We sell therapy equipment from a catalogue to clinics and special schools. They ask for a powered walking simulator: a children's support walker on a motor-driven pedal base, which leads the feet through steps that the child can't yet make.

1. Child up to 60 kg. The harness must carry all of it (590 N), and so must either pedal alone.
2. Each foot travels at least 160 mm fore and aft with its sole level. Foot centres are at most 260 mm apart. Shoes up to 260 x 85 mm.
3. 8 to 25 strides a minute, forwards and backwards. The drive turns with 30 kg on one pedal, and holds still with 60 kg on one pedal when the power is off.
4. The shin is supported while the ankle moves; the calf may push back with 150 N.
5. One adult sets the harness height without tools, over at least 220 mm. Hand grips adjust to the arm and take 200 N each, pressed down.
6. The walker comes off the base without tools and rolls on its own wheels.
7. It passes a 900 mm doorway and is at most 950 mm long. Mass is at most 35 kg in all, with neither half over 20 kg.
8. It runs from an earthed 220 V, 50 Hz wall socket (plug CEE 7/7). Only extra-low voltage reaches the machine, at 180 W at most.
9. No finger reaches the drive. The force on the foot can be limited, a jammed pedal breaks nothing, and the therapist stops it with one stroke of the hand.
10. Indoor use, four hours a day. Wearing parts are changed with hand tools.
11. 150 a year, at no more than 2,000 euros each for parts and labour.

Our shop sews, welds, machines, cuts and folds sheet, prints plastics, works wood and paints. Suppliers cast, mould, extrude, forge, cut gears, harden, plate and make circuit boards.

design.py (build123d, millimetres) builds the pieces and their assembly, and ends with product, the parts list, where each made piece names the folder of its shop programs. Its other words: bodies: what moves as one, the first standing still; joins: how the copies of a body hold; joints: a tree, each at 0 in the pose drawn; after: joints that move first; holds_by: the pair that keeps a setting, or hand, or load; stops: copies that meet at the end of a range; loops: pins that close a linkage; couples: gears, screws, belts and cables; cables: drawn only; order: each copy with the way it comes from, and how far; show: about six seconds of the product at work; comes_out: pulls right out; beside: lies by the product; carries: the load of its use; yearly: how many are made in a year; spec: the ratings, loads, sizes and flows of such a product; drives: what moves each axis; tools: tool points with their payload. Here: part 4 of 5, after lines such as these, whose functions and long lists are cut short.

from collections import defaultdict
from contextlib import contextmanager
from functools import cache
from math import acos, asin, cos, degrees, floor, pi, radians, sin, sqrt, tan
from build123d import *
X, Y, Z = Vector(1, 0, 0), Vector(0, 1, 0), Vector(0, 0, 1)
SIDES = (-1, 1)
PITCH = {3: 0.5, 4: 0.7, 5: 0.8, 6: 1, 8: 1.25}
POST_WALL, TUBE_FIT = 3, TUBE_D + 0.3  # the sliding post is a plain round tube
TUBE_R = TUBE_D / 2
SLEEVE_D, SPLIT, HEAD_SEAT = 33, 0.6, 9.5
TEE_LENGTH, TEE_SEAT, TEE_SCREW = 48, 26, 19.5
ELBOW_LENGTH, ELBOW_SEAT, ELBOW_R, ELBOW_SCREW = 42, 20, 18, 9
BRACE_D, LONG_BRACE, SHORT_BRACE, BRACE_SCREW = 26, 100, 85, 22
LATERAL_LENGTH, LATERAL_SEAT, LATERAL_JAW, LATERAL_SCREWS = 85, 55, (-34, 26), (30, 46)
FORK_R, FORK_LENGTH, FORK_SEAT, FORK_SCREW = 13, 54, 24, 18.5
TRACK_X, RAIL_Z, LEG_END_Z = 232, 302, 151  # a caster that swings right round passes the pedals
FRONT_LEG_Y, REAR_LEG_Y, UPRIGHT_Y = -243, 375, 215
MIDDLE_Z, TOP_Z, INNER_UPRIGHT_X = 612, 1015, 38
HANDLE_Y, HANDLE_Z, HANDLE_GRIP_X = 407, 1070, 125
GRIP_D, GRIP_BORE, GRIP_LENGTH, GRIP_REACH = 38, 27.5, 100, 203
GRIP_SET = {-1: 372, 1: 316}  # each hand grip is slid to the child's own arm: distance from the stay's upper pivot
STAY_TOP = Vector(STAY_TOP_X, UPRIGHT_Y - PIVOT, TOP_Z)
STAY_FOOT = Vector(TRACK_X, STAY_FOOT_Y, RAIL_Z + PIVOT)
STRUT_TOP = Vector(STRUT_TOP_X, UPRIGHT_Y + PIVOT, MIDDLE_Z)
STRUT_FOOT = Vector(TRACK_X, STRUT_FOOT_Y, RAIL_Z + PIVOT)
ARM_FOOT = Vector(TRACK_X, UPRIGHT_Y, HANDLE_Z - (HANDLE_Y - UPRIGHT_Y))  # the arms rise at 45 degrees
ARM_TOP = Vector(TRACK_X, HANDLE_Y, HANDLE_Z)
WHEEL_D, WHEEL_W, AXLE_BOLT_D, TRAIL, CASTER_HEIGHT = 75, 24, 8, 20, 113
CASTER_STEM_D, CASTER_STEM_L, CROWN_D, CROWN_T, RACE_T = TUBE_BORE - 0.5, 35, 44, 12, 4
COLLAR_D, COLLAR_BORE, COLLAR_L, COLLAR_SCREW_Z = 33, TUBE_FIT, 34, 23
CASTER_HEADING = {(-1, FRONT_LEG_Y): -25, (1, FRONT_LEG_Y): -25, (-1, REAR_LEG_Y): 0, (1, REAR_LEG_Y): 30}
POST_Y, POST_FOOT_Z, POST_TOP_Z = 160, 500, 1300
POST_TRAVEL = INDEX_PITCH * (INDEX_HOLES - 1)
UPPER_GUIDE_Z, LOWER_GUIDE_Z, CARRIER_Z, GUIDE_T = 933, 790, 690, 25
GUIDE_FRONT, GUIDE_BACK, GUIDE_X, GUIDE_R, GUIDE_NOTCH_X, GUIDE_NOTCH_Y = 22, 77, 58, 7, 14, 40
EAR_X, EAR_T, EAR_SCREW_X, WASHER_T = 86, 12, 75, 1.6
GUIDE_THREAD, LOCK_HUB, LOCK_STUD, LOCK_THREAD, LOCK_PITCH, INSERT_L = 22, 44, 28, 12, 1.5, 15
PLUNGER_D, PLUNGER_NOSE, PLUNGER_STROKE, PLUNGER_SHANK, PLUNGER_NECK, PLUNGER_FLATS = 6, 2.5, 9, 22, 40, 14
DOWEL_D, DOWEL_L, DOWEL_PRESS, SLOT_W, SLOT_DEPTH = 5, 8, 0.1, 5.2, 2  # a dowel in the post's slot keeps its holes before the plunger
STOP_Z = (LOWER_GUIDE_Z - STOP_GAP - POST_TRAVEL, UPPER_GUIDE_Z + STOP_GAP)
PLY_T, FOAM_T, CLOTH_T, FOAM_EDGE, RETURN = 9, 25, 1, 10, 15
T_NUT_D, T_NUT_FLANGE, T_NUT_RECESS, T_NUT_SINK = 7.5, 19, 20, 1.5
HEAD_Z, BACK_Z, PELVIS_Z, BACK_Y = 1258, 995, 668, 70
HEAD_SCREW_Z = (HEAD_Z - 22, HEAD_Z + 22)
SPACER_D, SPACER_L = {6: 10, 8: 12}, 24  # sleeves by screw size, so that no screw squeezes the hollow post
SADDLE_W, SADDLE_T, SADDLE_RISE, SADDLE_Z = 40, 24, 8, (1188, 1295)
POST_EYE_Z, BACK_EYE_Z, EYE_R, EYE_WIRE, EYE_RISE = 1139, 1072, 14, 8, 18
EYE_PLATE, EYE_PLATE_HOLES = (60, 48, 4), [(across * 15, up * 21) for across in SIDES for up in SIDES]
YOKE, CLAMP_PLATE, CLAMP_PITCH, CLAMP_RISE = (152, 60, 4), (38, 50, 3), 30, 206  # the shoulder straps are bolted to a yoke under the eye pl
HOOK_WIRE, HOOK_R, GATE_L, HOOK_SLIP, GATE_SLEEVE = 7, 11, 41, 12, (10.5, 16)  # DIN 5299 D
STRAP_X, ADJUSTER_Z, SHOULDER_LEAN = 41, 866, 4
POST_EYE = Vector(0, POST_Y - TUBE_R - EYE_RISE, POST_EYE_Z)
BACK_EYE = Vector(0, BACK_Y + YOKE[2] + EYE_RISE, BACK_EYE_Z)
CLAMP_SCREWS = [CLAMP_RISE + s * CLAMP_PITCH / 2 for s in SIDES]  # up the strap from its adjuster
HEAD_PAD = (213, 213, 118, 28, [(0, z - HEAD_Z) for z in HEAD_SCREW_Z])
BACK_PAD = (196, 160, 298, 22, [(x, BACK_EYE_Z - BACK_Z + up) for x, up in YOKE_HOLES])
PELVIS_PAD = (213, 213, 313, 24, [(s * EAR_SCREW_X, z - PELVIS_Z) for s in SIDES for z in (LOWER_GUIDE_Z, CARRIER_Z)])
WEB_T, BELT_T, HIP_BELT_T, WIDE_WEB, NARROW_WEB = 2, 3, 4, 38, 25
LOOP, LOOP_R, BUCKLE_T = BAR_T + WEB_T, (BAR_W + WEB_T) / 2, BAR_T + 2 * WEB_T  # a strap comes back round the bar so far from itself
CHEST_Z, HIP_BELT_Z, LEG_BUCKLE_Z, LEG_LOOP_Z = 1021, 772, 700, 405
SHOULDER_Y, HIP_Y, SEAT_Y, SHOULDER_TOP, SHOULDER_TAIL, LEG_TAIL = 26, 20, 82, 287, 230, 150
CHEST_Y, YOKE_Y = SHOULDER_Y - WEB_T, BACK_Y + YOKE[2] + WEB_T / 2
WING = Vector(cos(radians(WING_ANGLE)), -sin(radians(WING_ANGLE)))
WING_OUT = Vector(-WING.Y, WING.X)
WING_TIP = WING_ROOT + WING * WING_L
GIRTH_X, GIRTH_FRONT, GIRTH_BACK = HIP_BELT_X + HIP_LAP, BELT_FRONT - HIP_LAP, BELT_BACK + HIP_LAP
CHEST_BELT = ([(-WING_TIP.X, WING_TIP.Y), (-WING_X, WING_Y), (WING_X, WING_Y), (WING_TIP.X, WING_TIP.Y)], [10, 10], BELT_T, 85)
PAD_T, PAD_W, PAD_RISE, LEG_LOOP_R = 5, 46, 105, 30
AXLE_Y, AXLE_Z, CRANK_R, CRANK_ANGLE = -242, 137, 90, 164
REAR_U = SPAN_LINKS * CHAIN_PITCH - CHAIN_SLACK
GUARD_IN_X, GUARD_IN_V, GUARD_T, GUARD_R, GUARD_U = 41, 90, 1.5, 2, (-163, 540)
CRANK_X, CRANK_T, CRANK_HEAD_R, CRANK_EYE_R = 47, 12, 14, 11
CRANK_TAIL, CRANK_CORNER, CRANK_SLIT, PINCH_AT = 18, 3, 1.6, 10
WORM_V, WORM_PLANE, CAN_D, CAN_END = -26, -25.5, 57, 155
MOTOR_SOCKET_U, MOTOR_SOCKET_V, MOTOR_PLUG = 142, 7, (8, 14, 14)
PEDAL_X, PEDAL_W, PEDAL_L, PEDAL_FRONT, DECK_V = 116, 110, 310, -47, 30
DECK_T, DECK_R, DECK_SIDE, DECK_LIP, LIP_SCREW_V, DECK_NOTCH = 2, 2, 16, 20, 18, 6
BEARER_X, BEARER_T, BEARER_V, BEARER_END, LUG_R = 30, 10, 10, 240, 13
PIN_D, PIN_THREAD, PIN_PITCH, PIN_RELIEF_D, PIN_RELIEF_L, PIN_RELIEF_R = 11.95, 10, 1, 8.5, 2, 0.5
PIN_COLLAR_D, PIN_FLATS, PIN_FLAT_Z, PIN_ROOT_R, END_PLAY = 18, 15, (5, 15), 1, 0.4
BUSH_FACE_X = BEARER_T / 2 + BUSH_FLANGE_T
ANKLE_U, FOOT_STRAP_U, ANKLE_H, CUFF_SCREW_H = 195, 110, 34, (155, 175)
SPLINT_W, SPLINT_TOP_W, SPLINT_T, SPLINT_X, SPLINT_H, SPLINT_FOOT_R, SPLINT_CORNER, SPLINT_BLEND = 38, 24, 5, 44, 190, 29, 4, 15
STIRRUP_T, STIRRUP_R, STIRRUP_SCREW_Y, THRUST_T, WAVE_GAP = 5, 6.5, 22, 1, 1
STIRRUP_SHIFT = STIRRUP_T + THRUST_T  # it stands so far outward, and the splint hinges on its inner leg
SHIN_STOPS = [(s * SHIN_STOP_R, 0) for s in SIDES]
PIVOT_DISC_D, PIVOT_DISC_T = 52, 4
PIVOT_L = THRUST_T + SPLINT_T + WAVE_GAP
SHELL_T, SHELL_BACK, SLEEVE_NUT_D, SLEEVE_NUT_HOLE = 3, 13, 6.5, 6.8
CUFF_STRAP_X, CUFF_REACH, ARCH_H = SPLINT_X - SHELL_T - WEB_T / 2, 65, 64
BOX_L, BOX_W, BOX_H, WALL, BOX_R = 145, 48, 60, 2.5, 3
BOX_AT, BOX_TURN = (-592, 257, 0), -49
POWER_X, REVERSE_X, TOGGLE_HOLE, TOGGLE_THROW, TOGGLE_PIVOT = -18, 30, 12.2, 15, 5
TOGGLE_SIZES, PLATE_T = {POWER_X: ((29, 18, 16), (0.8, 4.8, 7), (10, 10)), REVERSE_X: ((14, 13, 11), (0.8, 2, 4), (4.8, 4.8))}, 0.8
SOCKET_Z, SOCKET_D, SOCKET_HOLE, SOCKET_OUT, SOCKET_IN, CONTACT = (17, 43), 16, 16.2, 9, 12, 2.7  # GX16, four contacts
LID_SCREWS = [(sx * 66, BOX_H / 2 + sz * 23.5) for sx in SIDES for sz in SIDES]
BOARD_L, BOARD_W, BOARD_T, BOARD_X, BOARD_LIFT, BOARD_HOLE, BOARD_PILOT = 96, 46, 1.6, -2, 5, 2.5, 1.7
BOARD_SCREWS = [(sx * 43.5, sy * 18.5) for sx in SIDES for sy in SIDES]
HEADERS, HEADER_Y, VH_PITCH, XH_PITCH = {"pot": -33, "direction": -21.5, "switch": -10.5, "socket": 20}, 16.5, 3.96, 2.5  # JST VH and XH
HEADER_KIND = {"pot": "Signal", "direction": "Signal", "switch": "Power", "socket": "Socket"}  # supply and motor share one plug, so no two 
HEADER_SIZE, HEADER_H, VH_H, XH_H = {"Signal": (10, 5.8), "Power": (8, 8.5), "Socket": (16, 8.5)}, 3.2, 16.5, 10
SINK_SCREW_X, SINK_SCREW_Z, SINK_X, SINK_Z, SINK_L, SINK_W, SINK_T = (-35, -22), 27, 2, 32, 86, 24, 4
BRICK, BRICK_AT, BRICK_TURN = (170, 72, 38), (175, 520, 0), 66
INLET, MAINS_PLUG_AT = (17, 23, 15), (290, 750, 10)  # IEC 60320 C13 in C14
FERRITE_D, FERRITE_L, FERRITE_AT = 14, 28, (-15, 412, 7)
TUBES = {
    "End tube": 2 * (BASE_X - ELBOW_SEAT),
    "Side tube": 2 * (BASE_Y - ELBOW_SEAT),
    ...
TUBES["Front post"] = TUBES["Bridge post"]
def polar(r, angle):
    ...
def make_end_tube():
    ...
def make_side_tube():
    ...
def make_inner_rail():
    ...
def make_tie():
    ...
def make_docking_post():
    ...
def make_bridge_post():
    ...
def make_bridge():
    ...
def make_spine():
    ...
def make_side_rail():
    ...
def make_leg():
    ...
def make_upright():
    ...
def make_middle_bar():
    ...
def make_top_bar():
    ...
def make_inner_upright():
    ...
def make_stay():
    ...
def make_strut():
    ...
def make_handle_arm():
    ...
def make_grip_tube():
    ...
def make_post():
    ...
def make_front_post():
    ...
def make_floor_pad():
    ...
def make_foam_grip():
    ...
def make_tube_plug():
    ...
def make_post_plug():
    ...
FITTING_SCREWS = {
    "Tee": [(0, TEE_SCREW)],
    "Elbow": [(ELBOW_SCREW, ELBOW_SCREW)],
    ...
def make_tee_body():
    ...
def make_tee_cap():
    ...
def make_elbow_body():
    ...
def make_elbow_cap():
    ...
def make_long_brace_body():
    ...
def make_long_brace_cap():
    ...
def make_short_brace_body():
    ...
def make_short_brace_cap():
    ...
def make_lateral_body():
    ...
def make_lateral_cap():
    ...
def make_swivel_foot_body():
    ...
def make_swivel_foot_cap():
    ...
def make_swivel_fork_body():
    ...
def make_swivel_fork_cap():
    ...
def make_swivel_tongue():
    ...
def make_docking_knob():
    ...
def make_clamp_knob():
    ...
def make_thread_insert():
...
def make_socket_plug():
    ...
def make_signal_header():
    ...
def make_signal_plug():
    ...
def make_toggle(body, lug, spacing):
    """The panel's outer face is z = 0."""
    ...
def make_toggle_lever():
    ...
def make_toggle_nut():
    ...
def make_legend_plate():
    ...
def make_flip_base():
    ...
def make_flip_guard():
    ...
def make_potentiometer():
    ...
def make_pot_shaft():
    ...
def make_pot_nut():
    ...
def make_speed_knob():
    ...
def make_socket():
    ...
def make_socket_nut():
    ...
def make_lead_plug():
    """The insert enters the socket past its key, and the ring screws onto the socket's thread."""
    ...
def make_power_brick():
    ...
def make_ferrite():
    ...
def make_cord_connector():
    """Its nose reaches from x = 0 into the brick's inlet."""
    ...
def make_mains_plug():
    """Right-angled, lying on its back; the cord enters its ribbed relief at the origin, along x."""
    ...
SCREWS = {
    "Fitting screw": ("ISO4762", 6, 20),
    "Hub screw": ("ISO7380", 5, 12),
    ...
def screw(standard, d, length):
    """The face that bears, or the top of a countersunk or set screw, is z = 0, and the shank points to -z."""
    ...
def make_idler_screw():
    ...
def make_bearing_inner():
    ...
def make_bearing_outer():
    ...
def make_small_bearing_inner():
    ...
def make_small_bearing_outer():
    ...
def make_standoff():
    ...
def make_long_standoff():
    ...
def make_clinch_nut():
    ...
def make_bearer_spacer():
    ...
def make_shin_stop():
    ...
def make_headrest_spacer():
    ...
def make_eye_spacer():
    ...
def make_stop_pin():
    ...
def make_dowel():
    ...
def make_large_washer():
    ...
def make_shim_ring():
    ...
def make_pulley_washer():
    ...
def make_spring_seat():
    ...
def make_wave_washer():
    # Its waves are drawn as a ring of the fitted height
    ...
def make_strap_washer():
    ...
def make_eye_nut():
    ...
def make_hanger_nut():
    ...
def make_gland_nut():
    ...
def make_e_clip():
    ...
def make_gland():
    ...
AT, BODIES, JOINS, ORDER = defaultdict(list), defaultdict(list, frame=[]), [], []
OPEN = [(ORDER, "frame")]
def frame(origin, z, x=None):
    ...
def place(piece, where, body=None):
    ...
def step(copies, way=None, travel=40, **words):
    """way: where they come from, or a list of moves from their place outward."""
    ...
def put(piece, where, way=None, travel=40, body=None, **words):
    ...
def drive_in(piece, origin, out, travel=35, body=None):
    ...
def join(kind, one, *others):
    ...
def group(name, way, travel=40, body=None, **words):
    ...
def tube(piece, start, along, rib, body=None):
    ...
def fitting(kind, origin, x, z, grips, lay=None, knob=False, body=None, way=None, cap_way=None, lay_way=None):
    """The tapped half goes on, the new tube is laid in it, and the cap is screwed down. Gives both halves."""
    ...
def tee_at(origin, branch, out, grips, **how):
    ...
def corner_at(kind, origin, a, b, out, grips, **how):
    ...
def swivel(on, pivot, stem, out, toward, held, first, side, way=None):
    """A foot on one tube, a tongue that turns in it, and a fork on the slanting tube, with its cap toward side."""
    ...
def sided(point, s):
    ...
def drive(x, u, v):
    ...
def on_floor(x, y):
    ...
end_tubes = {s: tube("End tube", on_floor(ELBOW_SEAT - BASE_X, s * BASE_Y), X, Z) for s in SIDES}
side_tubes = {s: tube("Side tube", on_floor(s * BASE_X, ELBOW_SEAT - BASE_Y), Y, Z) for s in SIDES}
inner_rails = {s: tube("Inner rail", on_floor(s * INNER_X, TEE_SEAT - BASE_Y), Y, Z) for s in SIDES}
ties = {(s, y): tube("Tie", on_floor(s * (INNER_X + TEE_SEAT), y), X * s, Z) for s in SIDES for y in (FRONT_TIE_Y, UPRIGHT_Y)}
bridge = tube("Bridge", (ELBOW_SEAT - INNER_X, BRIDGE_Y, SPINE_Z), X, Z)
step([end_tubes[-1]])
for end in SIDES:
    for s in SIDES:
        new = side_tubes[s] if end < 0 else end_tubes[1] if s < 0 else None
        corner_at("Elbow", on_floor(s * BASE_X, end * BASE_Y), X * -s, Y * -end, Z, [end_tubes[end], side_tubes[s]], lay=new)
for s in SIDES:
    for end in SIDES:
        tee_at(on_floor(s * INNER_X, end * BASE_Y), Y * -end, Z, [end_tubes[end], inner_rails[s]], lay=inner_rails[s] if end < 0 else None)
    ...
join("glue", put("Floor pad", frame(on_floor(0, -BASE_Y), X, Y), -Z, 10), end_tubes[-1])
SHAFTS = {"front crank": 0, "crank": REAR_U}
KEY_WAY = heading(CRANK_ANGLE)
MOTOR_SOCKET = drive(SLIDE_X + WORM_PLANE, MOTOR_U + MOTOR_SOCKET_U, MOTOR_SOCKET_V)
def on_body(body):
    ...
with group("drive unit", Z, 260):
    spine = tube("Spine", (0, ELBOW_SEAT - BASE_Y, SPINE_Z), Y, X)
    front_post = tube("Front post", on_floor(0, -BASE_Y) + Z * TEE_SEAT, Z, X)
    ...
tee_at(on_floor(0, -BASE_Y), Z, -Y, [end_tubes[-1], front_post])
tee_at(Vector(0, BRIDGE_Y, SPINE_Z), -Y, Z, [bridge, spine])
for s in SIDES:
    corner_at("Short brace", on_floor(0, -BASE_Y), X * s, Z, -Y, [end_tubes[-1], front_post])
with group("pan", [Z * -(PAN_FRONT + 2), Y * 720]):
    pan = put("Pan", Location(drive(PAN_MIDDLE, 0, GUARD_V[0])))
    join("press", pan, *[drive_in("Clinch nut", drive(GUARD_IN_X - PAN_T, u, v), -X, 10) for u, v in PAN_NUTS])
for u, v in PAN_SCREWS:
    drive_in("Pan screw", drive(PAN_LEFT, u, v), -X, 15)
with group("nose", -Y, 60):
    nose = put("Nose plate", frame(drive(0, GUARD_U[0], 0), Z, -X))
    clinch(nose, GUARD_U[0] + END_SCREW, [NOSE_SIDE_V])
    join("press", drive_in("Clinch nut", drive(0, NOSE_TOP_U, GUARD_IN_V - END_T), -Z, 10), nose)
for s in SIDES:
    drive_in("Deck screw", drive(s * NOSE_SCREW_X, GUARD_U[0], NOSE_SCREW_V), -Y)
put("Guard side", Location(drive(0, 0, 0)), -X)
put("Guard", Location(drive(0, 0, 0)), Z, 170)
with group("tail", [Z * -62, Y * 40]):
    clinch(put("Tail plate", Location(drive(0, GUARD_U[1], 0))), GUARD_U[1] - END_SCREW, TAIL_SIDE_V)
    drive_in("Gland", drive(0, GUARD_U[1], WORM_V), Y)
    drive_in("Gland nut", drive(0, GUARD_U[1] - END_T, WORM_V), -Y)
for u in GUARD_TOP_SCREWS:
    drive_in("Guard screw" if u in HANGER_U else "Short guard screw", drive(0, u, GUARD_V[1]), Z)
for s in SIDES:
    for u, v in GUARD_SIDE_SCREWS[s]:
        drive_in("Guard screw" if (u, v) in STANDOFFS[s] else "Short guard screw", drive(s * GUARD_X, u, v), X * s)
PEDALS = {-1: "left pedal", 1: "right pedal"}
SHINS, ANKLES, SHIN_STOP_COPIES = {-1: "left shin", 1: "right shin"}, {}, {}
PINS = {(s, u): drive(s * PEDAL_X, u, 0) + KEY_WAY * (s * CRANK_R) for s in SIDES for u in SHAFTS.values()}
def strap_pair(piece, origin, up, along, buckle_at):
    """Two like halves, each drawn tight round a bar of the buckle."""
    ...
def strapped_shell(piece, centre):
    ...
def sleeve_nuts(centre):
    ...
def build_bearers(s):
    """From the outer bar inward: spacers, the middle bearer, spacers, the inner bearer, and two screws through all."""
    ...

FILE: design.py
def build_ankle(s, ankle):
    heel, cuff, inward = ankle + Vector(s * STIRRUP_SHIFT, 0, ANKLE_H), ankle + Z * CUFF_SCREW_H[1], X * -s
    put("Stirrup", frame(heel - Z * ANKLE_H, Z, X * s), Z)
    for x, y in STIRRUP_HOLES:
        drive_in("Splint screw", ankle + Vector(s * x, y, STIRRUP_T), Z)
    pivot = ANKLES[s] = heel + inward * (SPLINT_X + STIRRUP_T)
    with group(SHINS[s], inward, 100, SHINS[s]):
        splint = put("Splint", frame(pivot + inward * (THRUST_T + SPLINT_T * (s > 0)), X, Y))
        join("press", splint, drive_in("Ankle bush", pivot + inward * THRUST_T, -inward, 15))
        strapped_shell("Calf cuff", cuff)
        sleeve_nuts(cuff)
        drive_in("Deck screw", cuff + inward * (SPLINT_X + SPLINT_T), inward)
        drive_in("Short guard screw", cuff - inward * SPLINT_X, -inward)
        drive_in("Sleeve nut", ankle + Z * CUFF_SCREW_H[0] + inward * (SPLINT_X - SHELL_T), -inward, 15)
        drive_in("Guard screw", ankle + Z * CUFF_SCREW_H[0] + inward * (SPLINT_X + SPLINT_T), inward)
    SHIN_STOP_COPIES[s] = [drive_in("Shin stop", pivot + Y * y, inward, 15) for y, _ in SHIN_STOPS]
    drive_in("Wave washer", pivot + inward * (THRUST_T + SPLINT_T), inward, 10)
    put("Ankle pivot", frame(pivot + inward * PIVOT_L, inward, Y), inward, 20)
    for y, _ in SHIN_STOPS:
        drive_in("Splint screw", heel + inward * SPLINT_X + Y * y, -inward, 20)  # the heel cup covers its head
    strapped_shell("Heel cup", heel)
    drive_in("Ankle screw", pivot + inward * (PIVOT_L + PIVOT_DISC_T), inward, 25)
    sleeve_nuts(heel)
    drive_in("Deck screw", heel - inward * (SPLINT_X + STIRRUP_T), -inward)


def build_pedal(s):
    origin = PINS[s, 0]
    deck = origin + Z * DECK_V
    put("Pedal deck", Location(deck))
    with group(f"{PEDALS[s]} bearers", -Z):
        build_bearers(s)
    for t in SIDES:
        drive_in("Deck screw", deck + X * (t * BEARER_X), Z)
        drive_in("Deck screw", origin + Vector(t * BEARER_X, PEDAL_FRONT, LIP_SCREW_V), -Y)
    build_ankle(s, deck + Y * ANKLE_U)
    toes = deck + Y * FOOT_STRAP_U
    strap_pair("Foot strap", toes, -Y, X, toes + Z * (ARCH_H + LOOP / 2))
    for t in SIDES:
        drive_in("Strap washer", toes + Vector(t * BEARER_X, 0, WEB_T), Z, 10)
        drive_in("Hub screw", toes + Vector(t * BEARER_X, 0, WEB_T + 1.2), Z, 20)


for s in SIDES:
    for body, u in SHAFTS.items():
        arm = KEY_WAY * s
        with group(f"{body} arm {s + 3 >> 1}", X * s, body=body):
            crank = put("Crank", frame(drive(s * CRANK_X, u, 0), X * s, arm))
            put("Pedal pin", frame(drive(s * (CRANK_X + CRANK_T), u, 0) + arm * CRANK_R, X * s, arm), X * s, 20)
        pinch_way = X.cross(KEY_WAY)
        drive_in("Crank screw", drive(s * (CRANK_X + CRANK_T / 2), u, 0) - arm * PINCH_AT + pinch_way * CRANK_HEAD_R, pinch_way, body=body)
        join("clamp", crank, f"Crankshaft-{1 + (u == REAR_U)}")
    with group(PEDALS[s], X * s, 110, PEDALS[s]):
        build_pedal(s)
    for body, u in SHAFTS.items():
        put("E-clip", frame(PINS[s, u] + X * (s * (BUSH_FACE_X + END_PLAY)), X * s, Z), -Z, 20, body)

rails = {s: tube("Side rail", (s * TRACK_X, FRONT_LEG_Y + ELBOW_SEAT, RAIL_Z), Y, Z) for s in SIDES}
docking_posts = {(s, y): tube("Docking post", on_floor(s * TRACK_X, y) + Z * TEE_SEAT, Z, X) for s, y in ties}
for (s, y), docking_post in docking_posts.items():
    tee_at(on_floor(s * TRACK_X, y), Z, -Y, [ties[s, y], docking_post], lay=docking_post)

# ---- Walker
GRIPS = {-1: "left grip", 1: "right grip"}
STAY_WAY = {s: sided(STAY_FOOT - STAY_TOP, s).normalized() for s in SIDES}
STAY_LENGTH = (STAY_FOOT - STAY_TOP).length
CASTERS, GRIP_ROOTS, GRIP_CLAMPS, GRIP_STOPS = {}, {}, {}, {}


def build_caster(s, y, leg):
    end, name = Vector(s * TRACK_X, y, LEG_END_Z), f"{'front' if y < 0 else 'rear'} {'left' if s < 0 else 'right'}"
    axle = X.rotate(Axis.Z, CASTER_HEADING[s, y])
    centre = end + axle.cross(Z) * TRAIL + Z * (WHEEL_D / 2 - CASTER_HEIGHT)
    put("Caster collar", frame(end, Z, -Y), -Z)
    kind = "Caster" if y < 0 else "Braked caster"
    parts = [place(f"{kind} stem", frame(end, Z, -Y)), place(f"{kind} fork", frame(end, Z, axle), f"{name} fork"), place(f"{kind} wheel", frame(centre, axle), f"{name} wheel")]
    step(parts, -Z, 45)
    drive_in("Caster screw", end + Vector(0, -COLLAR_D / 2, COLLAR_SCREW_Z), -Y, 25)
    CASTERS[name] = (end, centre, axle)


def upholster(name, pad, back, z):
    where = frame((0, back, z), -Y, X)
    board = put(f"{name} board", where)
    for x, up in pad[4]:
        join("press", drive_in("T-nut", Vector(x, back - PLY_T + T_NUT_SINK, z + up), -Y, 15), board)
    foam = put(f"{name} foam", frame((0, back - PLY_T, z), -Y, X), -Y)
    cover = put(f"{name} cover", where, in_place="tied")  # stretched on, glued and stapled; the staples are left out
    join("glue", board, foam, cover)
    return cover


def sew_on(piece, where, *onto, through=()):
    """Webbing is laid on and sewn; an end that is set by hand is hitched round a buckle's bar, which grips it."""
    name = put(piece, where, in_place="threaded")
    join("sew", name, *onto)
    join("tie", name, *through)
    return name


def build_harness():
    """The child's weight goes by webbing from the leg loops and hip belt to the yoke; the pad's cloth carries none of it."""
    cover, yoke_face = upholster("Back", BACK_PAD, BACK_Y, BACK_Z), BACK_Y + YOKE[2]
    put("Yoke", frame((0, BACK_Y, BACK_EYE_Z), Y, -X), Y, 20)
    put("Back eye", frame((0, yoke_face, BACK_EYE_Z), Y, Z), Y, 20)
    for x, up in EYE_PLATE_HOLES:
        drive_in("Yoke screw", Vector(x, yoke_face + EYE_PLATE[2], BACK_EYE_Z + up), Y, 25)
    chest_belt = sew_on("Chest belt", Location((0, 0, CHEST_Z + (WIDE_WEB - CHEST_BELT[3]) / 2)), cover)
    shoulders, hips, leg_buckles = [], [], {}
    for s in SIDES:
        foot, across, rise = Vector(s * STRAP_X, 0, ADJUSTER_Z), X.rotate(Axis.Y, s * SHOULDER_LEAN), Z.rotate(Axis.Y, s * SHOULDER_LEAN)
        adjuster = put("Adjuster", frame(foot + Y * (SHOULDER_Y + LOOP / 2), across, rise), -Y)
        shoulders.append(sew_on("Shoulder strap", frame(foot, across, Y), chest_belt, through=[adjuster]))
        put("Strap clamp", frame(foot + rise * CLAMP_RISE + Y * (yoke_face + WEB_T), Y, -across), Y, 20)
        for up in CLAMP_SCREWS:
            drive_in("Yoke screw", foot + rise * up + Y * (yoke_face + WEB_T + CLAMP_PLATE[2]), Y, 25)
        leg_buckles[s] = put("Buckle", frame((s * STRAP_X, HIP_Y - LOOP / 2, LEG_BUCKLE_Z), -X, Z), -Y)
        hips.append(sew_on("Hip strap", frame((s * STRAP_X, 0, LEG_BUCKLE_Z), X, Y), adjuster, leg_buckles[s]))
    chest_buckle = put("Buckle", Location((0, CHEST_Y - LOOP / 2, CHEST_Z)), -Y)
    hip_belt = sew_on("Hip belt", Location((0, 0, HIP_BELT_Z)), *hips, *shoulders)
    belt_buckle = put("Belt buckle", Location((0, GIRTH_FRONT - LOOP / 2, HIP_BELT_Z)), -Y)
    for s in SIDES:
        chest = sew_on("Chest strap", frame((0, 0, CHEST_Z), Z * s, X * s), chest_belt, through=[chest_buckle])
        tab, out = WING_TIP - WING * 34 + WING_OUT * (BELT_T / 2 + WEB_T), sided(WING_OUT, s)
        sew_on("Strap tail", frame((s * tab.X, tab.Y, CHEST_Z), out, Z.cross(out)), chest)
        sew_on("Belt strap", frame((0, 0, HIP_BELT_Z), Z * s, X * s), hip_belt, through=[belt_buckle])
        loop = frame((s * STRAP_X, 0, LEG_LOOP_Z), X, Y)
        leg_pad = sew_on("Leg pad", loop)
        for t, y in ((1, HIP_Y), (-1, SEAT_Y)):
            keeper_at = (s * STRAP_X, y + t * (WEB_T + PAD_T), LEG_LOOP_Z + PAD_RISE - NARROW_WEB / 2)
            join("sew", put("Pad keeper", frame(keeper_at, Z, X * t), Z, 30), leg_pad)
        join("rests", leg_pad, sew_on("Leg strap", loop, hip_belt, through=[leg_buckles[s]]))


def on_washer(piece, seat, travel):
    drive_in("Large washer", seat, Y, 10)
    drive_in(piece, seat + Y * WASHER_T, Y, travel)


def through_post(spacer, size, z):
    """The sleeve passes the post's rear wall and bears on the inside of its front wall. Gives the seat on its end."""
    foot = Vector(0, POST_Y - sqrt((TUBE_R - POST_WALL) ** 2 - (SPACER_D[size] / 2) ** 2), z)
    drive_in(spacer, foot, Y, 30)
    return foot + Y * SPACER_L


def foam_grip(on, start, way, travel):
    join("press", put("Foam grip", frame(start, way), way, travel), on)


with group("walker", Z, 330):
    uprights = {s: tube("Upright", (s * TRACK_X, UPRIGHT_Y, RAIL_Z + TEE_SEAT), Z, X) for s in SIDES}
    inner_uprights = {s: tube("Inner upright", (s * INNER_UPRIGHT_X, UPRIGHT_Y, MIDDLE_Z + TEE_SEAT), Z, Y) for s in SIDES}
    middle_bar = tube("Middle bar", (TEE_SEAT - TRACK_X, UPRIGHT_Y, MIDDLE_Z), X, Z)
    top_bar = tube("Top bar", (ELBOW_SEAT - TRACK_X, UPRIGHT_Y, TOP_Z), X, Z)
    step([middle_bar])
    for s in SIDES:
        middle, root, out = Vector(s * TRACK_X, UPRIGHT_Y, MIDDLE_Z), Vector(s * TRACK_X, UPRIGHT_Y, RAIL_Z), X * s
        tee_at(middle, -out, -Y, [middle_bar, uprights[s]], lay=uprights[s])
        corner_at("Long brace", middle, -out, -Z, -Y, [middle_bar, uprights[s]])
        tee_at(root, Z, out, [uprights[s], rails[s]], lay=rails[s])
        corner_at("Long brace", root, -Y, Z, out, [uprights[s], rails[s]])
        corner_at("Short brace", root, Y, Z, out, [uprights[s], rails[s]])
        for y, inward in ((FRONT_LEG_Y, Y), (REAR_LEG_Y, -Y)):
            leg = tube("Leg", (s * TRACK_X, y, LEG_END_Z), Z, -Y)
            corner_at("Elbow", Vector(s * TRACK_X, y, RAIL_Z), inward, -Z, out, [rails[s], leg], lay=leg)
            corner_at("Short brace", Vector(s * TRACK_X, y, RAIL_Z), inward, -Z, out, [rails[s], leg])
            build_caster(s, y, leg)
        tee_at(Vector(s * INNER_UPRIGHT_X, UPRIGHT_Y, MIDDLE_Z), Z, -Y, [middle_bar, inner_uprights[s]], lay=inner_uprights[s])
    for piece, z in (("Pad carrier", CARRIER_Z), ("Lower guide", LOWER_GUIDE_Z), ("Upper guide", UPPER_GUIDE_Z)):
        put(piece, Location((0, POST_Y, z)), Z, TOP_Z - z)
        for s in SIDES:
            on_washer("Guide screw", Vector(s * INNER_UPRIGHT_X, POST_Y + GUIDE_BACK, z), 65)
    join("press", drive_in("Dowel", Vector(0, POST_Y - TUBE_R + SLOT_DEPTH - 0.3, LOWER_GUIDE_Z), -Y, 15), "Lower guide-1")
    drive_in("Thread insert", Vector(0, POST_Y + GUIDE_NOTCH_Y, UPPER_GUIDE_Z), Y, 60)
    for s in SIDES:
        corner_at("Elbow", Vector(s * TRACK_X, UPRIGHT_Y, TOP_Z), X * -s, -Z, -Y, [uprights[s], top_bar], lay=top_bar if s < 0 else None)
        tee_at(Vector(s * INNER_UPRIGHT_X, UPRIGHT_Y, TOP_Z), -Z, -Y, [inner_uprights[s], top_bar])
    for s in SIDES:
        way = sided(STRUT_TOP - STRUT_FOOT, s).normalized()
        strut = tube("Strut", sided(STRUT_FOOT, s) + way * FORK_SEAT, way, way.cross(Z))
        swivel(rails[s], sided(STRUT_FOOT, s), Z, X * s, way, strut, True, Y)
        swivel(middle_bar, sided(STRUT_TOP, s), Y, Z, -way, strut, False, X * s)
        way = STAY_WAY[s]
        reach = (-Y + way * way.Y).normalized()
        stay = tube("Stay", sided(STAY_FOOT, s) - way * FORK_SEAT, -way, reach)
        upper = swivel(top_bar, sided(STAY_TOP, s), -Y, Z, way, stay, True, X * s, [Z * -15, Y * -40])
        lower = swivel(rails[s], sided(STAY_FOOT, s), Z, X * s, -way, stay, False, X * s)
        corner_at("Long brace", Vector(s * TRACK_X, UPRIGHT_Y, TOP_Z), X * -s, -Z, -Y, [uprights[s], top_bar], cap_way=[Y * -15, (X * s + Z) * -30])
        root, out = sided(STAY_TOP, s) + way * GRIP_SET[s], way.cross(reach) * -s
        stub = tube("Grip tube", root + reach * TEE_SEAT, reach, way, GRIPS[s])
        slider = tee_at(root, reach, out, [stub], lay=stub, body=GRIPS[s])
        grip_brace = corner_at("Short brace", root, reach, way, out, [stub], body=GRIPS[s])
        with on_body(GRIPS[s]):
            foam_grip(stub, root + reach * (GRIP_REACH - GRIP_LENGTH), reach, 110)
            join("press", drive_in("Tube plug", root + reach * GRIP_REACH, reach, 20), stub)
        GRIP_ROOTS[s], GRIP_CLAMPS[s] = root, [slider[1], stay]
        GRIP_STOPS[s] = [[pair[axis.dot(out) > 0], fork[1]] for pair, (axis, fork) in ((slider, upper), (grip_brace, lower))]

    rise = (ARM_TOP - ARM_FOOT).normalized()
    arms = {s: tube("Handle arm", sided(ARM_FOOT, s) + rise * LATERAL_SEAT, rise, X) for s in SIDES}
    for s in SIDES:
        fitting("Lateral", sided(ARM_FOOT, s), Z, Y, [uprights[s], arms[s]], lay=arms[s], lay_way=rise)
    handle = tube("Top bar", sided(ARM_TOP, -1) + X * ELBOW_SEAT, X, Z)
    with group("handle", X.cross(rise)):
        step([handle])
        for s in SIDES:
            foam_grip(handle, Vector(s * (HANDLE_GRIP_X - GRIP_LENGTH / 2), HANDLE_Y, HANDLE_Z), X * s, 140)
    OPEN[-1][0].pop()  # the handle is laid in the first elbow
    for s in SIDES:
        corner_at("Elbow", sided(ARM_TOP, s), X * -s, -rise, Z, [arms[s], handle], lay="@handle" if s < 0 else None)

    post_front = POST_Y - TUBE_R
    with group("post", Z, UPPER_GUIDE_Z - POST_FOOT_Z + 30, "post"):
        post = tube("Post", (0, POST_Y, POST_FOOT_Z), Z, Y)
        step([post])
        join("press", drive_in("Post plug", Vector(0, POST_Y, POST_TOP_Z), Z, 20), post)
        put("Post eye", frame((0, post_front, POST_EYE_Z), -Y, Z), -Y, 50)
        drive_in("Eye nut", through_post("Eye spacer", 8, POST_EYE_Z), Y, 20)
        put("Headrest saddle", Location((0, POST_Y, SADDLE_Z[0])), -Y)
        with group("headrest", -Y):
            upholster("Headrest", HEAD_PAD, post_front - SADDLE_T, HEAD_Z)
        for z in HEAD_SCREW_Z:
            drive_in("Headrest screw", through_post("Headrest spacer", 6, z), Y, 70)
    stop_pins = [put("Stop pin", frame((0, POST_Y, z), Y, X), Y, 45, "post") for z in STOP_Z]
    join("press", post, *stop_pins)
    drive_in("Clamp knob", Vector(0, POST_Y + TUBE_R + LOCK_STUD, UPPER_GUIDE_Z), Y, 80, "clamp knob")
    plunger = frame((0, POST_Y + GUIDE_NOTCH_Y, LOWER_GUIDE_Z), Y)
    step([place("Index body", plunger), place("Index knob", plunger, "index knob")], Y, 80)
    with group("pelvis pad", -Y):
        upholster("Pelvis", PELVIS_PAD, POST_Y - GUIDE_FRONT, PELVIS_Z)
    for x, up in PELVIS_PAD[4]:
        on_washer("Pad screw", Vector(x, POST_Y - GUIDE_FRONT + EAR_T, PELVIS_Z + up), 25)
    hang = (POST_EYE - BACK_EYE).normalized()
    hook_at = frame((POST_EYE + BACK_EYE) / 2, hang.cross(X), hang)
    join("linked", put("Carabiner", hook_at, [hang * HOOK_SLIP, X * -30, Y * -60], body="post"), "Post eye-1", "Back eye-1")
    with group("harness", [hang * HOOK_SLIP, X * 22, Y * -120], body="post"):
        build_harness()
    put("Carabiner gate", hook_at, X, 30, "post")

for (s, y), docking_post in docking_posts.items():
    tee_at(Vector(s * TRACK_X, y, RAIL_Z), -Z, X * s, [rails[s], docking_post], knob=True)


# ---- Control box
def box_way(x, y, z):
    return Vector(x, y, z).rotate(Axis.Z, BOX_TURN)


def in_box(x, y, z):
    return Vector(BOX_AT) + box_way(x, y, z)


ALONG, ACROSS = box_way(1, 0, 0), box_way(0, 1, 0)
BOARD_FACE = NEAR_WALL + BOARD_LIFT + BOARD_T
# Each toggle: its piece, its place, and the side to which its lever leans
TOGGLES = {"power lever": ("Power toggle", POWER_X, ALONG), "reverse lever": ("Reversing toggle", REVERSE_X, -ACROSS)}

with group("control box", Z):
    put("Case", frame(BOX_AT, Z, ALONG))
    spreader = put("Heat spreader", frame(in_box(SINK_X, NEAR_WALL, SINK_Z), ACROSS, ALONG), ACROSS, 50)
    for x in SINK_SCREW_X:
        drive_in("Spreader screw", in_box(x, -BOX_W / 2, SINK_SCREW_Z), -ACROSS, 15)
    join("glue", put("Thermal pad", frame(in_box(SINK_X, NEAR_WALL + SINK_T, SINK_Z), ACROSS, ALONG), ACROSS, 50), spreader)
    header_at = {name: frame(in_box(BOARD_X + x, BOARD_FACE, BOX_H / 2 - HEADER_Y), ACROSS, ALONG) for name, x in HEADERS.items()}
    with group("board", ACROSS, 50):
        board = put("Speed board", frame(in_box(BOARD_X, BOARD_FACE - BOARD_T, BOX_H / 2), ACROSS, ALONG))
        headers = {name: put(f"{HEADER_KIND[name]} header", where, ACROSS, 15) for name, where in header_at.items()}
        join("solder", board, *headers.values())
    for x, y in BOARD_SCREWS:
        drive_in("Board screw", in_box(BOARD_X + x, BOARD_FACE, BOX_H / 2 - y), ACROSS, 45)
    for z in SOCKET_Z:
        put("Socket", frame(in_box(BOX_L / 2, 0, z), ALONG, ACROSS), [ALONG * -22, ACROSS * 45])
        put("Socket nut", frame(in_box(BOX_L / 2, 0, z), ALONG, ACROSS), ALONG, 15)
    knob_end = frame(in_box(-BOX_L / 2, 0, BOX_H / 2), -ALONG, -ACROSS)
    step([place("Potentiometer", knob_end), place("Potentiometer shaft", knob_end, "speed knob")], [ALONG * 18, ACROSS * 45])
    put("Potentiometer nut", knob_end, -ALONG, 20)
    join("press", drive_in("Speed knob", in_box(-BOX_L / 2 - 1, 0, BOX_H / 2), -ALONG, 20, "speed knob"), "Potentiometer shaft-1")
    for body, (piece, x, lean) in TOGGLES.items():
        top, lever = frame(in_box(x, 0, BOX_H), Z, ALONG), lean * sin(radians(TOGGLE_THROW)) + Z * cos(radians(TOGGLE_THROW))
        over_lever = [Z * 10, lever * 20]
        parts = [place(piece, frame(in_box(x, 0, BOX_H), Z, lean)), place(f"{piece} lever", frame(in_box(x, 0, BOX_H + TOGGLE_PIVOT), lever), body)]
        step(parts, [Z * -12, ACROSS * 2.5 - lean * 1.5, lever * -17, ACROSS * 45])
        if x == POWER_X:
            step([place("Switch guard base", top), place("Switch guard", top, "switch guard")], over_lever)
        else:
            put("Legend plate", top, over_lever)
        raised = {"aside": {"Switch guard-1": tuple(Z * 45)}} if x == POWER_X else {}
        put("Toggle nut", frame(in_box(x, 0, BOX_H + PLATE_T), Z, ALONG), over_lever, **raised)
    for name, where in header_at.items():
        join("snap", put(f"{HEADER_KIND[name]} plug", where, ACROSS), headers[name])
    put("Lid", frame(in_box(0, LID_FACE, BOX_H / 2), ACROSS, -ALONG), ACROSS, 45)
    for x, z in LID_SCREWS:
        drive_in("Lid screw", in_box(x, BOX_W / 2, z), ACROSS, 20)
    for z in SOCKET_Z:
        put("Lead plug", frame(in_box(BOX_L / 2, 0, z), ALONG, ACROSS), ALONG, 20)

BRICK_WAY = Vector(polar(1, BRICK_TURN))
BRICK_ENDS = {s: Vector(BRICK_AT) + Z * (BRICK[2] / 2) + BRICK_WAY * (s * BRICK[0] / 2) for s in SIDES}
brick = put("Power brick", frame(BRICK_AT, Z, BRICK_WAY), Z)
join("press", put("Cord connector", frame(BRICK_ENDS[1], Z, BRICK_WAY), BRICK_WAY, 25), brick)  # held by its sprung contacts
put("Mains plug", frame(MAINS_PLUG_AT, Z, BRICK_WAY), Z)
put("Ferrite", frame(FERRITE_AT, X), Z)


def copies(piece, shape):
    return [where * shape for where in AT[piece]]


if __name__ == "__main__":
    assembly = Compound(
        children=[
            *copies("End tube", make_end_tube()),  # End tube
            *copies("Side tube", make_side_tube()),  # Side tube
            *copies("Inner rail", make_inner_rail()),  # Inner rail
            *copies("Tie", make_tie()),  # Tie
            *copies("Bridge", make_bridge()),  # Bridge
            *copies("Elbow body", make_elbow_body()),  # Elbow body
            *copies("Elbow cap", make_elbow_cap()),  # Elbow cap
            *copies("Fitting screw", screw(*SCREWS["Fitting screw"])),  # Fitting screw
            *copies("Tee body", make_tee_body()),  # Tee body
            *copies("Tee cap", make_tee_cap()),  # Tee cap
            *copies("Bridge post", make_bridge_post()),  # Bridge post
            *copies("Floor pad", make_floor_pad()),  # Floor pad
            *copies("Spine", make_spine()),  # Spine
            *copies("Front post", make_front_post()),  # Front post
            *copies("Hanger", make_hanger()),  # Hanger
            *copies("Nose block", make_nose_block()),  # Nose block
            *copies("Cheek", make_cheek()),  # Cheek
            *copies("Right cheek", make_right_cheek()),  # Right cheek
            *copies("Standoff", make_standoff()),  # Standoff
            *copies("Long standoff", make_long_standoff()),  # Long standoff
            *copies("Bearing hub", make_bearing_hub()),  # Bearing hub
            *copies("Hub screw", screw(*SCREWS["Hub screw"])),  # Hub screw
            *copies("Small hub screw", screw(*SCREWS["Small hub screw"])),  # Small hub screw
            *copies("Cross tie", make_cross_tie()),  # Cross tie
            *copies("Tie screw", screw(*SCREWS["Tie screw"])),  # Tie screw
            *copies("Hanger screw", screw(*SCREWS["Hanger screw"])),  # Hanger screw
            *copies("Hanger nut", make_hanger_nut()),  # Hanger nut
            *copies("Short button screw", screw(*SCREWS["Short button screw"])),  # Short button screw
            *copies("Crankshaft", make_crankshaft()),  # Crankshaft
            *copies("Shaft key", make_shaft_key()),  # Shaft key
            *copies("Sprocket", make_sprocket()),  # Sprocket
            *copies("Set screw", screw(*SCREWS["Set screw"])),  # Set screw
            *copies("Bearing inner ring", make_bearing_inner()),  # Bearing inner ring
            *copies("Bearing outer ring", make_bearing_outer()),  # Bearing outer ring
            *copies("Crank pulley", make_crank_pulley()),  # Crank pulley
            *copies("Crank gear", make_crank_gear()),  # Crank gear
            *copies("Countershaft", make_countershaft()),  # Countershaft
            *copies("Shim ring", make_shim_ring()),  # Shim ring
            *copies("Countershaft hub", make_countershaft_hub()),  # Countershaft hub
            *copies("Small bearing inner ring", make_small_bearing_inner()),  # Small bearing inner ring
            *copies("Small bearing outer ring", make_small_bearing_outer()),  # Small bearing outer ring
            *copies("Chain", make_chain()),  # Chain
            *copies("Idler pin", make_idler_pin()),  # Idler pin
            *copies("Idler", make_idler()),  # Idler
            *copies("Idler screw", make_idler_screw()),  # Idler screw
            *copies("Gearmotor", make_gearmotor()),  # Gearmotor
            *copies("Gearmotor shaft", make_gearmotor_shaft()),  # Gearmotor shaft
            *copies("Pulley key", make_pulley_key()),  # Pulley key
            *copies("Pulley washer", make_pulley_washer()),  # Pulley washer
            *copies("Pulley screw", screw(*SCREWS["Pulley screw"])),  # Pulley screw
            *copies("Motor pulley", make_motor_pulley()),  # Motor pulley
            *copies("Motor slide", make_motor_slide()),  # Motor slide
            *copies("Slide bush", make_slide_bush()),  # Slide bush
            *copies("Slide screw", screw(*SCREWS["Slide screw"])),  # Slide screw
            *copies("Slide nut", make_eye_nut()),  # Slide nut
            *copies("V-belt", make_v_belt()),  # V-belt
            *copies("Eye bolt", make_eye_bolt()),  # Eye bolt
            *copies("Eye bolt screw", screw(*SCREWS["Eye bolt screw"])),  # Eye bolt screw
            *copies("Spring seat", make_spring_seat()),  # Spring seat
            *copies("Belt spring", make_belt_spring()),  # Belt spring
            *copies("Motor plug", make_motor_plug()),  # Motor plug
            *copies("Short brace body", make_short_brace_body()),  # Short brace body
            *copies("Short brace cap", make_short_brace_cap()),  # Short brace cap
            *copies("Pan", make_pan()),  # Pan
            *copies("Pan screw", screw(*SCREWS["Pan screw"])),  # Pan screw
            *copies("Nose plate", make_nose_plate()),  # Nose plate
            *copies("Clinch nut", make_clinch_nut()),  # Clinch nut

            *copies("Deck screw", screw(*SCREWS["Deck screw"])),  # Deck screw
            *copies("Guard side", make_guard_side()),  # Guard side
            *copies("Guard", make_guard()),  # Guard
            *copies("Tail plate", make_tail_plate()),  # Tail plate
            *copies("Gland", make_gland()),  # Gland
            *copies("Gland nut", make_gland_nut()),  # Gland nut
            *copies("Short guard screw", screw(*SCREWS["Short guard screw"])),  # Short guard screw
            *copies("Guard screw", screw(*SCREWS["Guard screw"])),  # Guard screw
            *copies("Crank", make_crank()),  # Crank
            *copies("Pedal pin", make_pedal_pin()),  # Pedal pin
            *copies("Crank screw", screw(*SCREWS["Crank screw"])),  # Crank screw
            *copies("Pedal deck", make_pedal_deck()),  # Pedal deck
            *copies("Bearer", make_bearer()),  # Bearer
            *copies("Outer bar", make_outer_bar()),  # Outer bar
            *copies("Bearer spacer", make_bearer_spacer()),  # Bearer spacer
            *copies("Bearer screw", screw(*SCREWS["Bearer screw"])),  # Bearer screw
            *copies("Bush", make_bush()),  # Bush
            *copies("Slide block", make_slide_block()),  # Slide block
            *copies("Stirrup", make_stirrup()),  # Stirrup
            *copies("Ankle bush", make_ankle_bush()),  # Ankle bush
            *copies("Shin stop", make_shin_stop()),  # Shin stop
            *copies("Wave washer", make_wave_washer()),  # Wave washer
            *copies("Ankle pivot", make_ankle_pivot()),  # Ankle pivot
            *copies("Ankle screw", screw(*SCREWS["Ankle screw"])),  # Ankle screw
            *copies("Splint", make_splint()),  # Splint
            *copies("Splint screw", screw(*SCREWS["Splint screw"])),  # Splint screw
            *copies("Heel cup", make_heel_cup()),  # Heel cup
            *copies("Cuff strap", make_cuff_strap()),  # Cuff strap
            *copies("Small buckle", make_small_buckle()),  # Small buckle
            *copies("Sleeve nut", make_sleeve_nut()),  # Sleeve nut
            *copies("Calf cuff", make_calf_cuff()),  # Calf cuff
            *copies("Foot strap", make_foot_strap()),  # Foot strap
            *copies("Strap washer", make_strap_washer()),  # Strap washer
            *copies("E-clip", make_e_clip()),  # E-clip
            *copies("Side rail", make_side_rail()),  # Side rail
            *copies("Docking post", make_docking_post()),  # Docking post
            *copies("Docking knob", make_docking_knob()),  # Docking knob
            *copies("Upright", make_upright()),  # Upright
            *copies("Inner upright", make_inner_upright()),  # Inner upright
            *copies("Middle bar", make_middle_bar()),  # Middle bar
            *copies("Top bar", make_top_bar()),  # Top bar
            *copies("Long brace body", make_long_brace_body()),  # Long brace body
            *copies("Long brace cap", make_long_brace_cap()),  # Long brace cap
            *copies("Leg", make_leg()),  # Leg
            *copies("Caster collar", make_caster_collar()),  # Caster collar
            *copies("Caster stem", make_caster_stem()),  # Caster stem
            *copies("Caster fork", make_caster_fork()),  # Caster fork
            *copies("Caster wheel", make_caster_wheel()),  # Caster wheel
            *copies("Braked caster stem", make_caster_stem()),  # Braked caster stem
            *copies("Braked caster fork", make_braked_caster_fork()),  # Braked caster fork
            *copies("Braked caster wheel", make_caster_wheel()),  # Braked caster wheel
            *copies("Caster screw", screw(*SCREWS["Caster screw"])),  # Caster screw
            *copies("Pad carrier", make_pad_carrier()),  # Pad carrier
            *copies("Large washer", make_large_washer()),  # Large washer
            *copies("Guide screw", screw(*SCREWS["Guide screw"])),  # Guide screw
            *copies("Lower guide", make_lower_guide()),  # Lower guide
            *copies("Upper guide", make_upper_guide()),  # Upper guide
            *copies("Strut", make_strut()),  # Strut
            *copies("Swivel tongue", make_swivel_tongue()),  # Swivel tongue
            *copies("Swivel foot body", make_swivel_foot_body()),  # Swivel foot body
            *copies("Swivel foot cap", make_swivel_foot_cap()),  # Swivel foot cap
            *copies("Swivel fork body", make_swivel_fork_body()),  # Swivel fork body
            *copies("Swivel fork cap", make_swivel_fork_cap()),  # Swivel fork cap
            *copies("Stay", make_stay()),  # Stay
            *copies("Grip tube", make_grip_tube()),  # Grip tube
            *copies("Foam grip", make_foam_grip()),  # Foam grip
            *copies("Tube plug", make_tube_plug()),  # Tube plug
            *copies("Handle arm", make_handle_arm()),  # Handle arm
            *copies("Lateral body", make_lateral_body()),  # Lateral body
            *copies("Lateral cap", make_lateral_cap()),  # Lateral cap
            *copies("Post", make_post()),  # Post
            *copies("Post plug", make_post_plug()),  # Post plug
            *copies("Post eye", make_post_eye()),  # Post eye
            *copies("Eye spacer", make_eye_spacer()),  # Eye spacer
            *copies("Eye nut", make_eye_nut()),  # Eye nut
            *copies("Headrest saddle", make_headrest_saddle()),  # Headrest saddle
            *copies("Headrest board", make_headrest_board()),  # Headrest board
            *copies("T-nut", make_t_nut()),  # T-nut
            *copies("Headrest foam", make_headrest_foam()),  # Headrest foam
            *copies("Headrest cover", make_headrest_cover()),  # Headrest cover
            *copies("Headrest spacer", make_headrest_spacer()),  # Headrest spacer
            *copies("Headrest screw", screw(*SCREWS["Headrest screw"])),  # Headrest screw
            *copies("Stop pin", make_stop_pin()),  # Stop pin
            *copies("Clamp knob", make_clamp_knob()),  # Clamp knob
            *copies("Thread insert", make_thread_insert()),  # Thread insert
            *copies("Dowel", make_dowel()),  # Dowel
            *copies("Index body", make_index_body()),  # Index body
            *copies("Index knob", make_index_knob()),  # Index knob
            *copies("Pelvis board", make_pelvis_board()),  # Pelvis board
            *copies("Pelvis foam", make_pelvis_foam()),  # Pelvis foam
            *copies("Pelvis cover", make_pelvis_cover()),  # Pelvis cover
            *copies("Pad screw", screw(*SCREWS["Pad screw"])),  # Pad screw
            *copies("Carabiner", make_carabiner()),  # Carabiner
            *copies("Back board", make_back_board()),  # Back board
            *copies("Back foam", make_back_foam()),  # Back foam
            *copies("Back cover", make_back_cover()),  # Back cover
            *copies("Back eye", make_back_eye()),  # Back eye
            *copies("Chest belt", make_chest_belt()),  # Chest belt
            *copies("Chest strap", make_chest_strap()),  # Chest strap
            *copies("Buckle", make_buckle()),  # Buckle
            *copies("Strap tail", make_strap_tail()),  # Strap tail
            *copies("Shoulder strap", make_shoulder_strap()),  # Shoulder strap
            *copies("Adjuster", make_adjuster()),  # Adjuster
            *copies("Hip strap", make_hip_strap()),  # Hip strap
            *copies("Belt buckle", make_buckle()),  # Belt buckle
            *copies("Belt strap", make_belt_strap()),  # Belt strap
            *copies("Yoke", make_yoke()),  # Yoke
            *copies("Strap clamp", make_strap_clamp()),  # Strap clamp
            *copies("Yoke screw", screw(*SCREWS["Yoke screw"])),  # Yoke screw
            *copies("Hip belt", make_hip_belt()),  # Hip belt
            *copies("Leg strap", make_leg_strap()),  # Leg strap
            *copies("Leg pad", make_leg_pad()),  # Leg pad
            *copies("Pad keeper", make_pad_keeper()),  # Pad keeper
            *copies("Carabiner gate", make_carabiner_gate()),  # Carabiner gate
            *copies("Case", make_case()),  # Case
            *copies("Heat spreader", make_heat_spreader()),  # Heat spreader
            *copies("Spreader screw", screw(*SCREWS["Spreader screw"])),  # Spreader screw
            *copies("Thermal pad", make_thermal_pad()),  # Thermal pad
            *copies("Speed board", make_speed_board()),  # Speed board
            *copies("Signal header", make_signal_header()),  # Signal header
            *copies("Power header", make_power_header()),  # Power header
            *copies("Socket header", make_socket_header()),  # Socket header
            *copies("Board screw", screw(*SCREWS["Board screw"])),  # Board screw
            *copies("Socket", make_socket()),  # Socket
            *copies("Socket nut", make_socket_nut()),  # Socket nut
            *copies("Potentiometer", make_potentiometer()),  # Potentiometer
            *copies("Potentiometer shaft", make_pot_shaft()),  # Potentiometer shaft
            *copies("Potentiometer nut", make_pot_nut()),  # Potentiometer nut
            *copies("Speed knob", make_speed_knob()),  # Speed knob
            *copies("Power toggle", make_toggle(*TOGGLE_SIZES[POWER_X])),  # Power toggle
            *copies("Power toggle lever", make_toggle_lever()),  # Power toggle lever
            *copies("Switch guard base", make_flip_base()),  # Switch guard base
            *copies("Switch guard", make_flip_guard()),  # Switch guard
            *copies("Toggle nut", make_toggle_nut()),  # Toggle nut
            *copies("Reversing toggle", make_toggle(*TOGGLE_SIZES[REVERSE_X])),  # Reversing toggle
            *copies("Reversing toggle lever", make_toggle_lever()),  # Reversing toggle lever
            *copies("Legend plate", make_legend_plate()),  # Legend plate
            *copies("Signal plug", make_signal_plug()),  # Signal plug
            *copies("Power plug", make_power_plug()),  # Power plug
            *copies("Socket plug", make_socket_plug()),  # Socket plug
            *copies("Lid", make_lid()),  # Lid
            *copies("Lid screw", screw(*SCREWS["Lid screw"])),  # Lid screw
            *copies("Lead plug", make_lead_plug()),  # Lead plug
            *copies("Power brick", make_power_brick()),  # Power brick
            *copies("Cord connector", make_cord_connector()),  # Cord connector
            *copies("Mains plug", make_mains_plug()),  # Mains plug
            *copies("Ferrite", make_ferrite()),  # Ferrite
        ]
    )


def made(name, material, finish, **more):
    return {name: {"folder": name.lower().replace(" ", "_"), "material": material, "finish": finish, **more}}


def bought(name, sold_as, finish=None, grams=None, **more):
    return {name: {"bought": sold_as, **({"finish": finish} if finish else {}), **({"grams": grams} if grams else {}), **more}}


def thread(d, start, end, male=False, pitch=None):
    return {"male": male, "d": d, "pitch": pitch or PITCH[d], "from": list(start), "to": list(end)}


def halves(kind, grams):
    threads = [thread(6, (x, SPLIT / 2, z), (x, BRACE_D / 2, z)) for x, z in FITTING_SCREWS[kind]]
    sold_as = f"die-cast {kind.lower()} clamp for 28 mm ribbed tube"
    return {
        **bought(f"{kind} body", f"{sold_as}, tapped half", CAST_GREY, grams, material="aluminium A380", threads=threads),
        **bought(f"{kind} cap", f"{sold_as}, plain half", CAST_GREY, grams - 1, material="aluminium A380"),
    }


def wire(colour, start, leave, middle, end, arrive, d=1.8):
    """A lead inside the control box."""
    through = [["frame", in_box(*start), box_way(*leave)], *[["frame", in_box(*p)] for p in middle], ["frame", in_box(*end), box_way(*arrive)]]
    return {"d": d, "finish": f"{colour} plastic", "through": through}


def lead(d, start, leave, middle, end, arrive):
    return {"d": d, "finish": "black rubber", "through": [["frame", start, leave], *[["frame", Vector(p)] for p in middle], ["frame", end, arrive]]}


def contact(socket, side, up):
    return BOX_L / 2 - WALL - SOCKET_IN, side * CONTACT, SOCKET_Z[socket] + up * CONTACT


def plug_pin(name, n, pitch=VH_PITCH / 2, height=VH_H):
    return BOARD_X + HEADERS[name] + n * pitch, BOARD_FACE + height, BOX_H / 2 - HEADER_Y


def lug(toggle_x, n, pole):
    """The middle lug, n = 0, meets the one on the side away from the lever."""
    body, tag, (along, across) = TOGGLE_SIZES[toggle_x]
    x, y = (n * along, pole * across / 2) if toggle_x == POWER_X else (pole * across / 2, n * along)
    return toggle_x + x, y, BOX_H - WALL - body[2] - tag[2]


def motor_core(colour, n):
    """One core of the motor lead, with slack for the slide's travel."""
    aside = X * (3 * n)
    way = [drive(-4, GUARD_U[1] - 19, -8) + aside, drive(-9, GUARD_U[1] - 22, 22) + aside, MOTOR_SOCKET + Vector(0, 16, 30) + aside]
    return {**lead(2.2, drive(1.2 * n, GUARD_U[1] - 8, WORM_V), -Y, way, MOTOR_SOCKET + Z * (MOTOR_PLUG[2] / 2) + aside, -Z), "finish": f"{colour} plastic"}


def hinge(name, at, axis, on="frame", **more):
    return {"name": name, "type": "hinge", "on": on, "moves": name, "at": at, "axis": axis, **more}


CAST_GREY, BLACK, CLOTH = "#a8a9ad paint", "#232326 paint", "#17171a fabric"
BLACK_PLASTIC, NICKEL = "#1b1b1e plastic", "chrome"
GRIP_RANGE = (FORK_LENGTH + SLEEVE_D / 2, STAY_LENGTH - FORK_LENGTH - (SHORT_BRACE - TUBE_R + BRACE_D / sqrt(2)))
POST_RANGE = [0, POST_TRAVEL]
UNLOCK = {"clamp knob": 360, "index knob": PLUNGER_STROKE}
PLUNGER = "spring-loaded indexing plunger M12x1.5, long body, hardened 6 mm pin with tapered nose, 9 mm stroke, 8 to 25 N"
PLUNGER_PARTS = ["Index body-1", "Index knob-1"]
STRIDES = [(60, 60, 45), (240, 180, -5), (420, 180, 45), (600, 180, -5), (720, 120, 30)]
GEARMOTOR = "DC motor 24 V 110 W with worm gearbox 30:1, 115 rpm idle, 7 N m at 90 rpm and 6 A, self-locking, 14 mm keyed shaft for 900 N of side load, with a two-pole socket"
CASTER = "swivel caster 75 mm with stem for 20 mm bore, 60 kg"
BRAKED_CASTER = "swivel caster 75 mm with stem for 20 mm bore, 60 kg, with wheel brake, its lever within 71 mm of the stem's axis"
CARABINER = "carabiner with screw-locked gate DIN 5299 D 7x70, steel, 180 kg"
SWITCHES = {
    "Power toggle": "toggle switch, on-off, 15 A 28 V DC, red 24 V LED in the lever, 12 mm bush",
    "Reversing toggle": "miniature toggle switch, two poles, on-off-on, gold-flashed contacts, 12 mm bush",
}
POT = "potentiometer 10k linear, 16 mm"
FLIP = "flip guard for a 12 mm toggle switch, sprung"
COIL = [(-475, 140, 26), (-428, 122, 7), (-399, 70, 3), (-404, -10, 3), (-449, -59, 3), (-505, -44, 3), (-537, 16, 3), (-538, 94, 3), (-527, 166, 3)]
RUN = [(-510, 235, 3), (-500, 300, 3), (-466, 363, 3), (-415, 408, 3), (-372, 447, 3), (-299, 458, 3)]

product = {
    "name": "Powered walking simulator for children",
    "yearly": 150,
    "pieces": {
        **{k: v for name in TUBES for k, v in made(name, "aluminium 6061-T6" if name == "Post" else "aluminium 6063-T6", "aluminium").items()},
        **made("Floor pad", "rubber EPDM", "grey rubber"),
        **made("Foam grip", "foam", "#1d1d18 foam"),
        **made("Caster collar", "aluminium 6061-T6", "black anodised aluminium"),
        **{k: v for name in ("Upper guide", "Lower guide", "Pad carrier") for k, v in made(name, "acetal (POM)", BLACK_PLASTIC).items()},
        **{k: v for pad in ("Headrest", "Back", "Pelvis") for k, v in {**made(f"{pad} board", "plywood", "plywood"), **made(f"{pad} foam", "foam", "grey foam"), **made(f"{pad} cover", "fabric", CLOTH)}.items()},
        **made("Headrest saddle", "PA12", BLACK_PLASTIC),
        **{k: v for name in ("Chest belt", "Chest strap", "Shoulder strap", "Hip strap", "Hip belt", "Belt strap", "Leg strap", "Pad keeper", "Strap tail", "Cuff strap", "Foot strap") for k, v in made(name, "fabric", "#242427 fabric").items()},
        **made("Leg pad", "fabric", CLOTH),
        **{k: v for name in ("Cheek", "Right cheek") for k, v in made(name, "aluminium 5052-H32", "aluminium").items()},
        **{k: v for name in ("Yoke", "Strap clamp") for k, v in made(name, "aluminium 5052-H32", BLACK).items()},
        **{k: v for name in ("Hanger", "Nose block", "Cross tie", "Bearing hub", "Countershaft hub", "Crank pulley", "Motor pulley", "Heat spreader") for k, v in made(name, "aluminium 6061-T6", "aluminium").items()},
        **{k: v for name in ("Guard", "Guard side", "Nose plate", "Tail plate") for k, v in made(name, "aluminium 5052-H32", "#333335 paint").items()},
        **made("Pan", "aluminium 5052-H32", "aluminium"),
        **made("Crankshaft", "alloy steel 42CrMo4", "steel"),
        **made("Sprocket", "steel C45", "blackened steel"),
        **made("Countershaft", "alloy steel 42CrMo4", "steel"),
        **made("Crank gear", "steel C45", "blackened steel"),
        **made("Motor slide", "structural steel S355", "zinc steel"),
        **{k: v for name in ("Slide bush", "Idler pin") for k, v in made(name, "free-cutting steel 11SMnPb30", "blackened steel").items()},
        **made("Idler", "acetal (POM)", BLACK_PLASTIC),
        **made("Crank", "structural steel S355", "blackened steel", threads=[thread(PIN_THREAD, (CRANK_R, 0, CRANK_T), (CRANK_R, 0, 0), pitch=PIN_PITCH), thread(6, (-PINCH_AT, -CRANK_SLIT / 2, CRANK_T / 2), (-PINCH_AT, -CRANK_HEAD_R, CRANK_T / 2))]),
        **made("Pedal pin", "alloy steel 42CrMo4", "steel", threads=[thread(PIN_THREAD, (0, 0, -PIN_RELIEF_L), (0, 0, -CRANK_T), True, PIN_PITCH)]),
        **made("Pedal deck", "aluminium 5052-H32", BLACK),
        **made("Bearer", "aluminium 6061-T6", BLACK),
        **made("Outer bar", "aluminium 6061-T6", BLACK),
        **made("Splint", "aluminium 5052-H32", BLACK),
        **made("Stirrup", "aluminium 5052-H32", BLACK),
        **made("Ankle pivot", "free-cutting steel 11SMnPb30", "blackened steel"),
        **made("Slide block", "acetal (POM)", BLACK_PLASTIC),
        **made("Heel cup", "PP", BLACK_PLASTIC),
        **made("Calf cuff", "PP", BLACK_PLASTIC),
        **made("Case", "PA12", BLACK_PLASTIC),
        **made("Lid", "PA12", BLACK_PLASTIC),
        **made("Speed board", "FR4", "green plastic"),
        **made("Thermal pad", "silicone", "grey rubber"),
        **halves("Tee", 23),
        **halves("Elbow", 46),
        **halves("Long brace", 48),
        **halves("Short brace", 42),
        **halves("Lateral", 55),
        **halves("Swivel foot", 14),
        **halves("Swivel fork", 30),
        **bought("Swivel tongue", "die-cast swivel tongue for 28 mm modular tube", CAST_GREY, 12, material="aluminium A380"),
        **bought("Tube plug", "finned end plug for 28 mm ribbed tube", "#c9c9cf plastic", 4, material="TPE"),
        **bought("Post plug", "finned end plug for 28 x 3 tube", "#c9c9cf plastic", 4, material="TPE"),
        **bought("Docking knob", "star knob 50 mm with a long hub, M6x20", BLACK_PLASTIC, 40, threads=[thread(6, (0, 0, 0), (0, 0, -20), True)]),
        **bought("Clamp knob", "star knob 50 mm with a long hub, M8 with flat brass tip", BLACK_PLASTIC, 60, threads=[thread(8, (0, 0, 0), (0, 0, -LOCK_STUD), True)]),
        **bought("Index body", PLUNGER, "blackened steel", 45, threads=[thread(LOCK_THREAD, (0, 0, 0), (0, 0, -PLUNGER_SHANK), True, LOCK_PITCH)]),
        **bought("Index knob", PLUNGER, BLACK_PLASTIC, 28),
        **bought("Thread insert", "solid steel thread insert M8 in M12x1.5, 15 long, self-locking", "zinc steel", 7, threads=[thread(LOCK_THREAD, (0, 0, 0), (0, 0, -INSERT_L), True, LOCK_PITCH), thread(8, (0, 0, 0), (0, 0, -INSERT_L))]),
        **bought("Dowel", f"ISO2338 {DOWEL_D}x{DOWEL_L}"),
        **bought("Caster stem", CASTER, "zinc steel", 110, threads=[thread(6, (CASTER_STEM_D / 2, 0, COLLAR_SCREW_Z), (-CASTER_STEM_D / 2, 0, COLLAR_SCREW_Z))]),
        **bought("Caster fork", CASTER, "zinc steel", 130),
        **bought("Caster wheel", CASTER, "#6f8e95 plastic", 85),
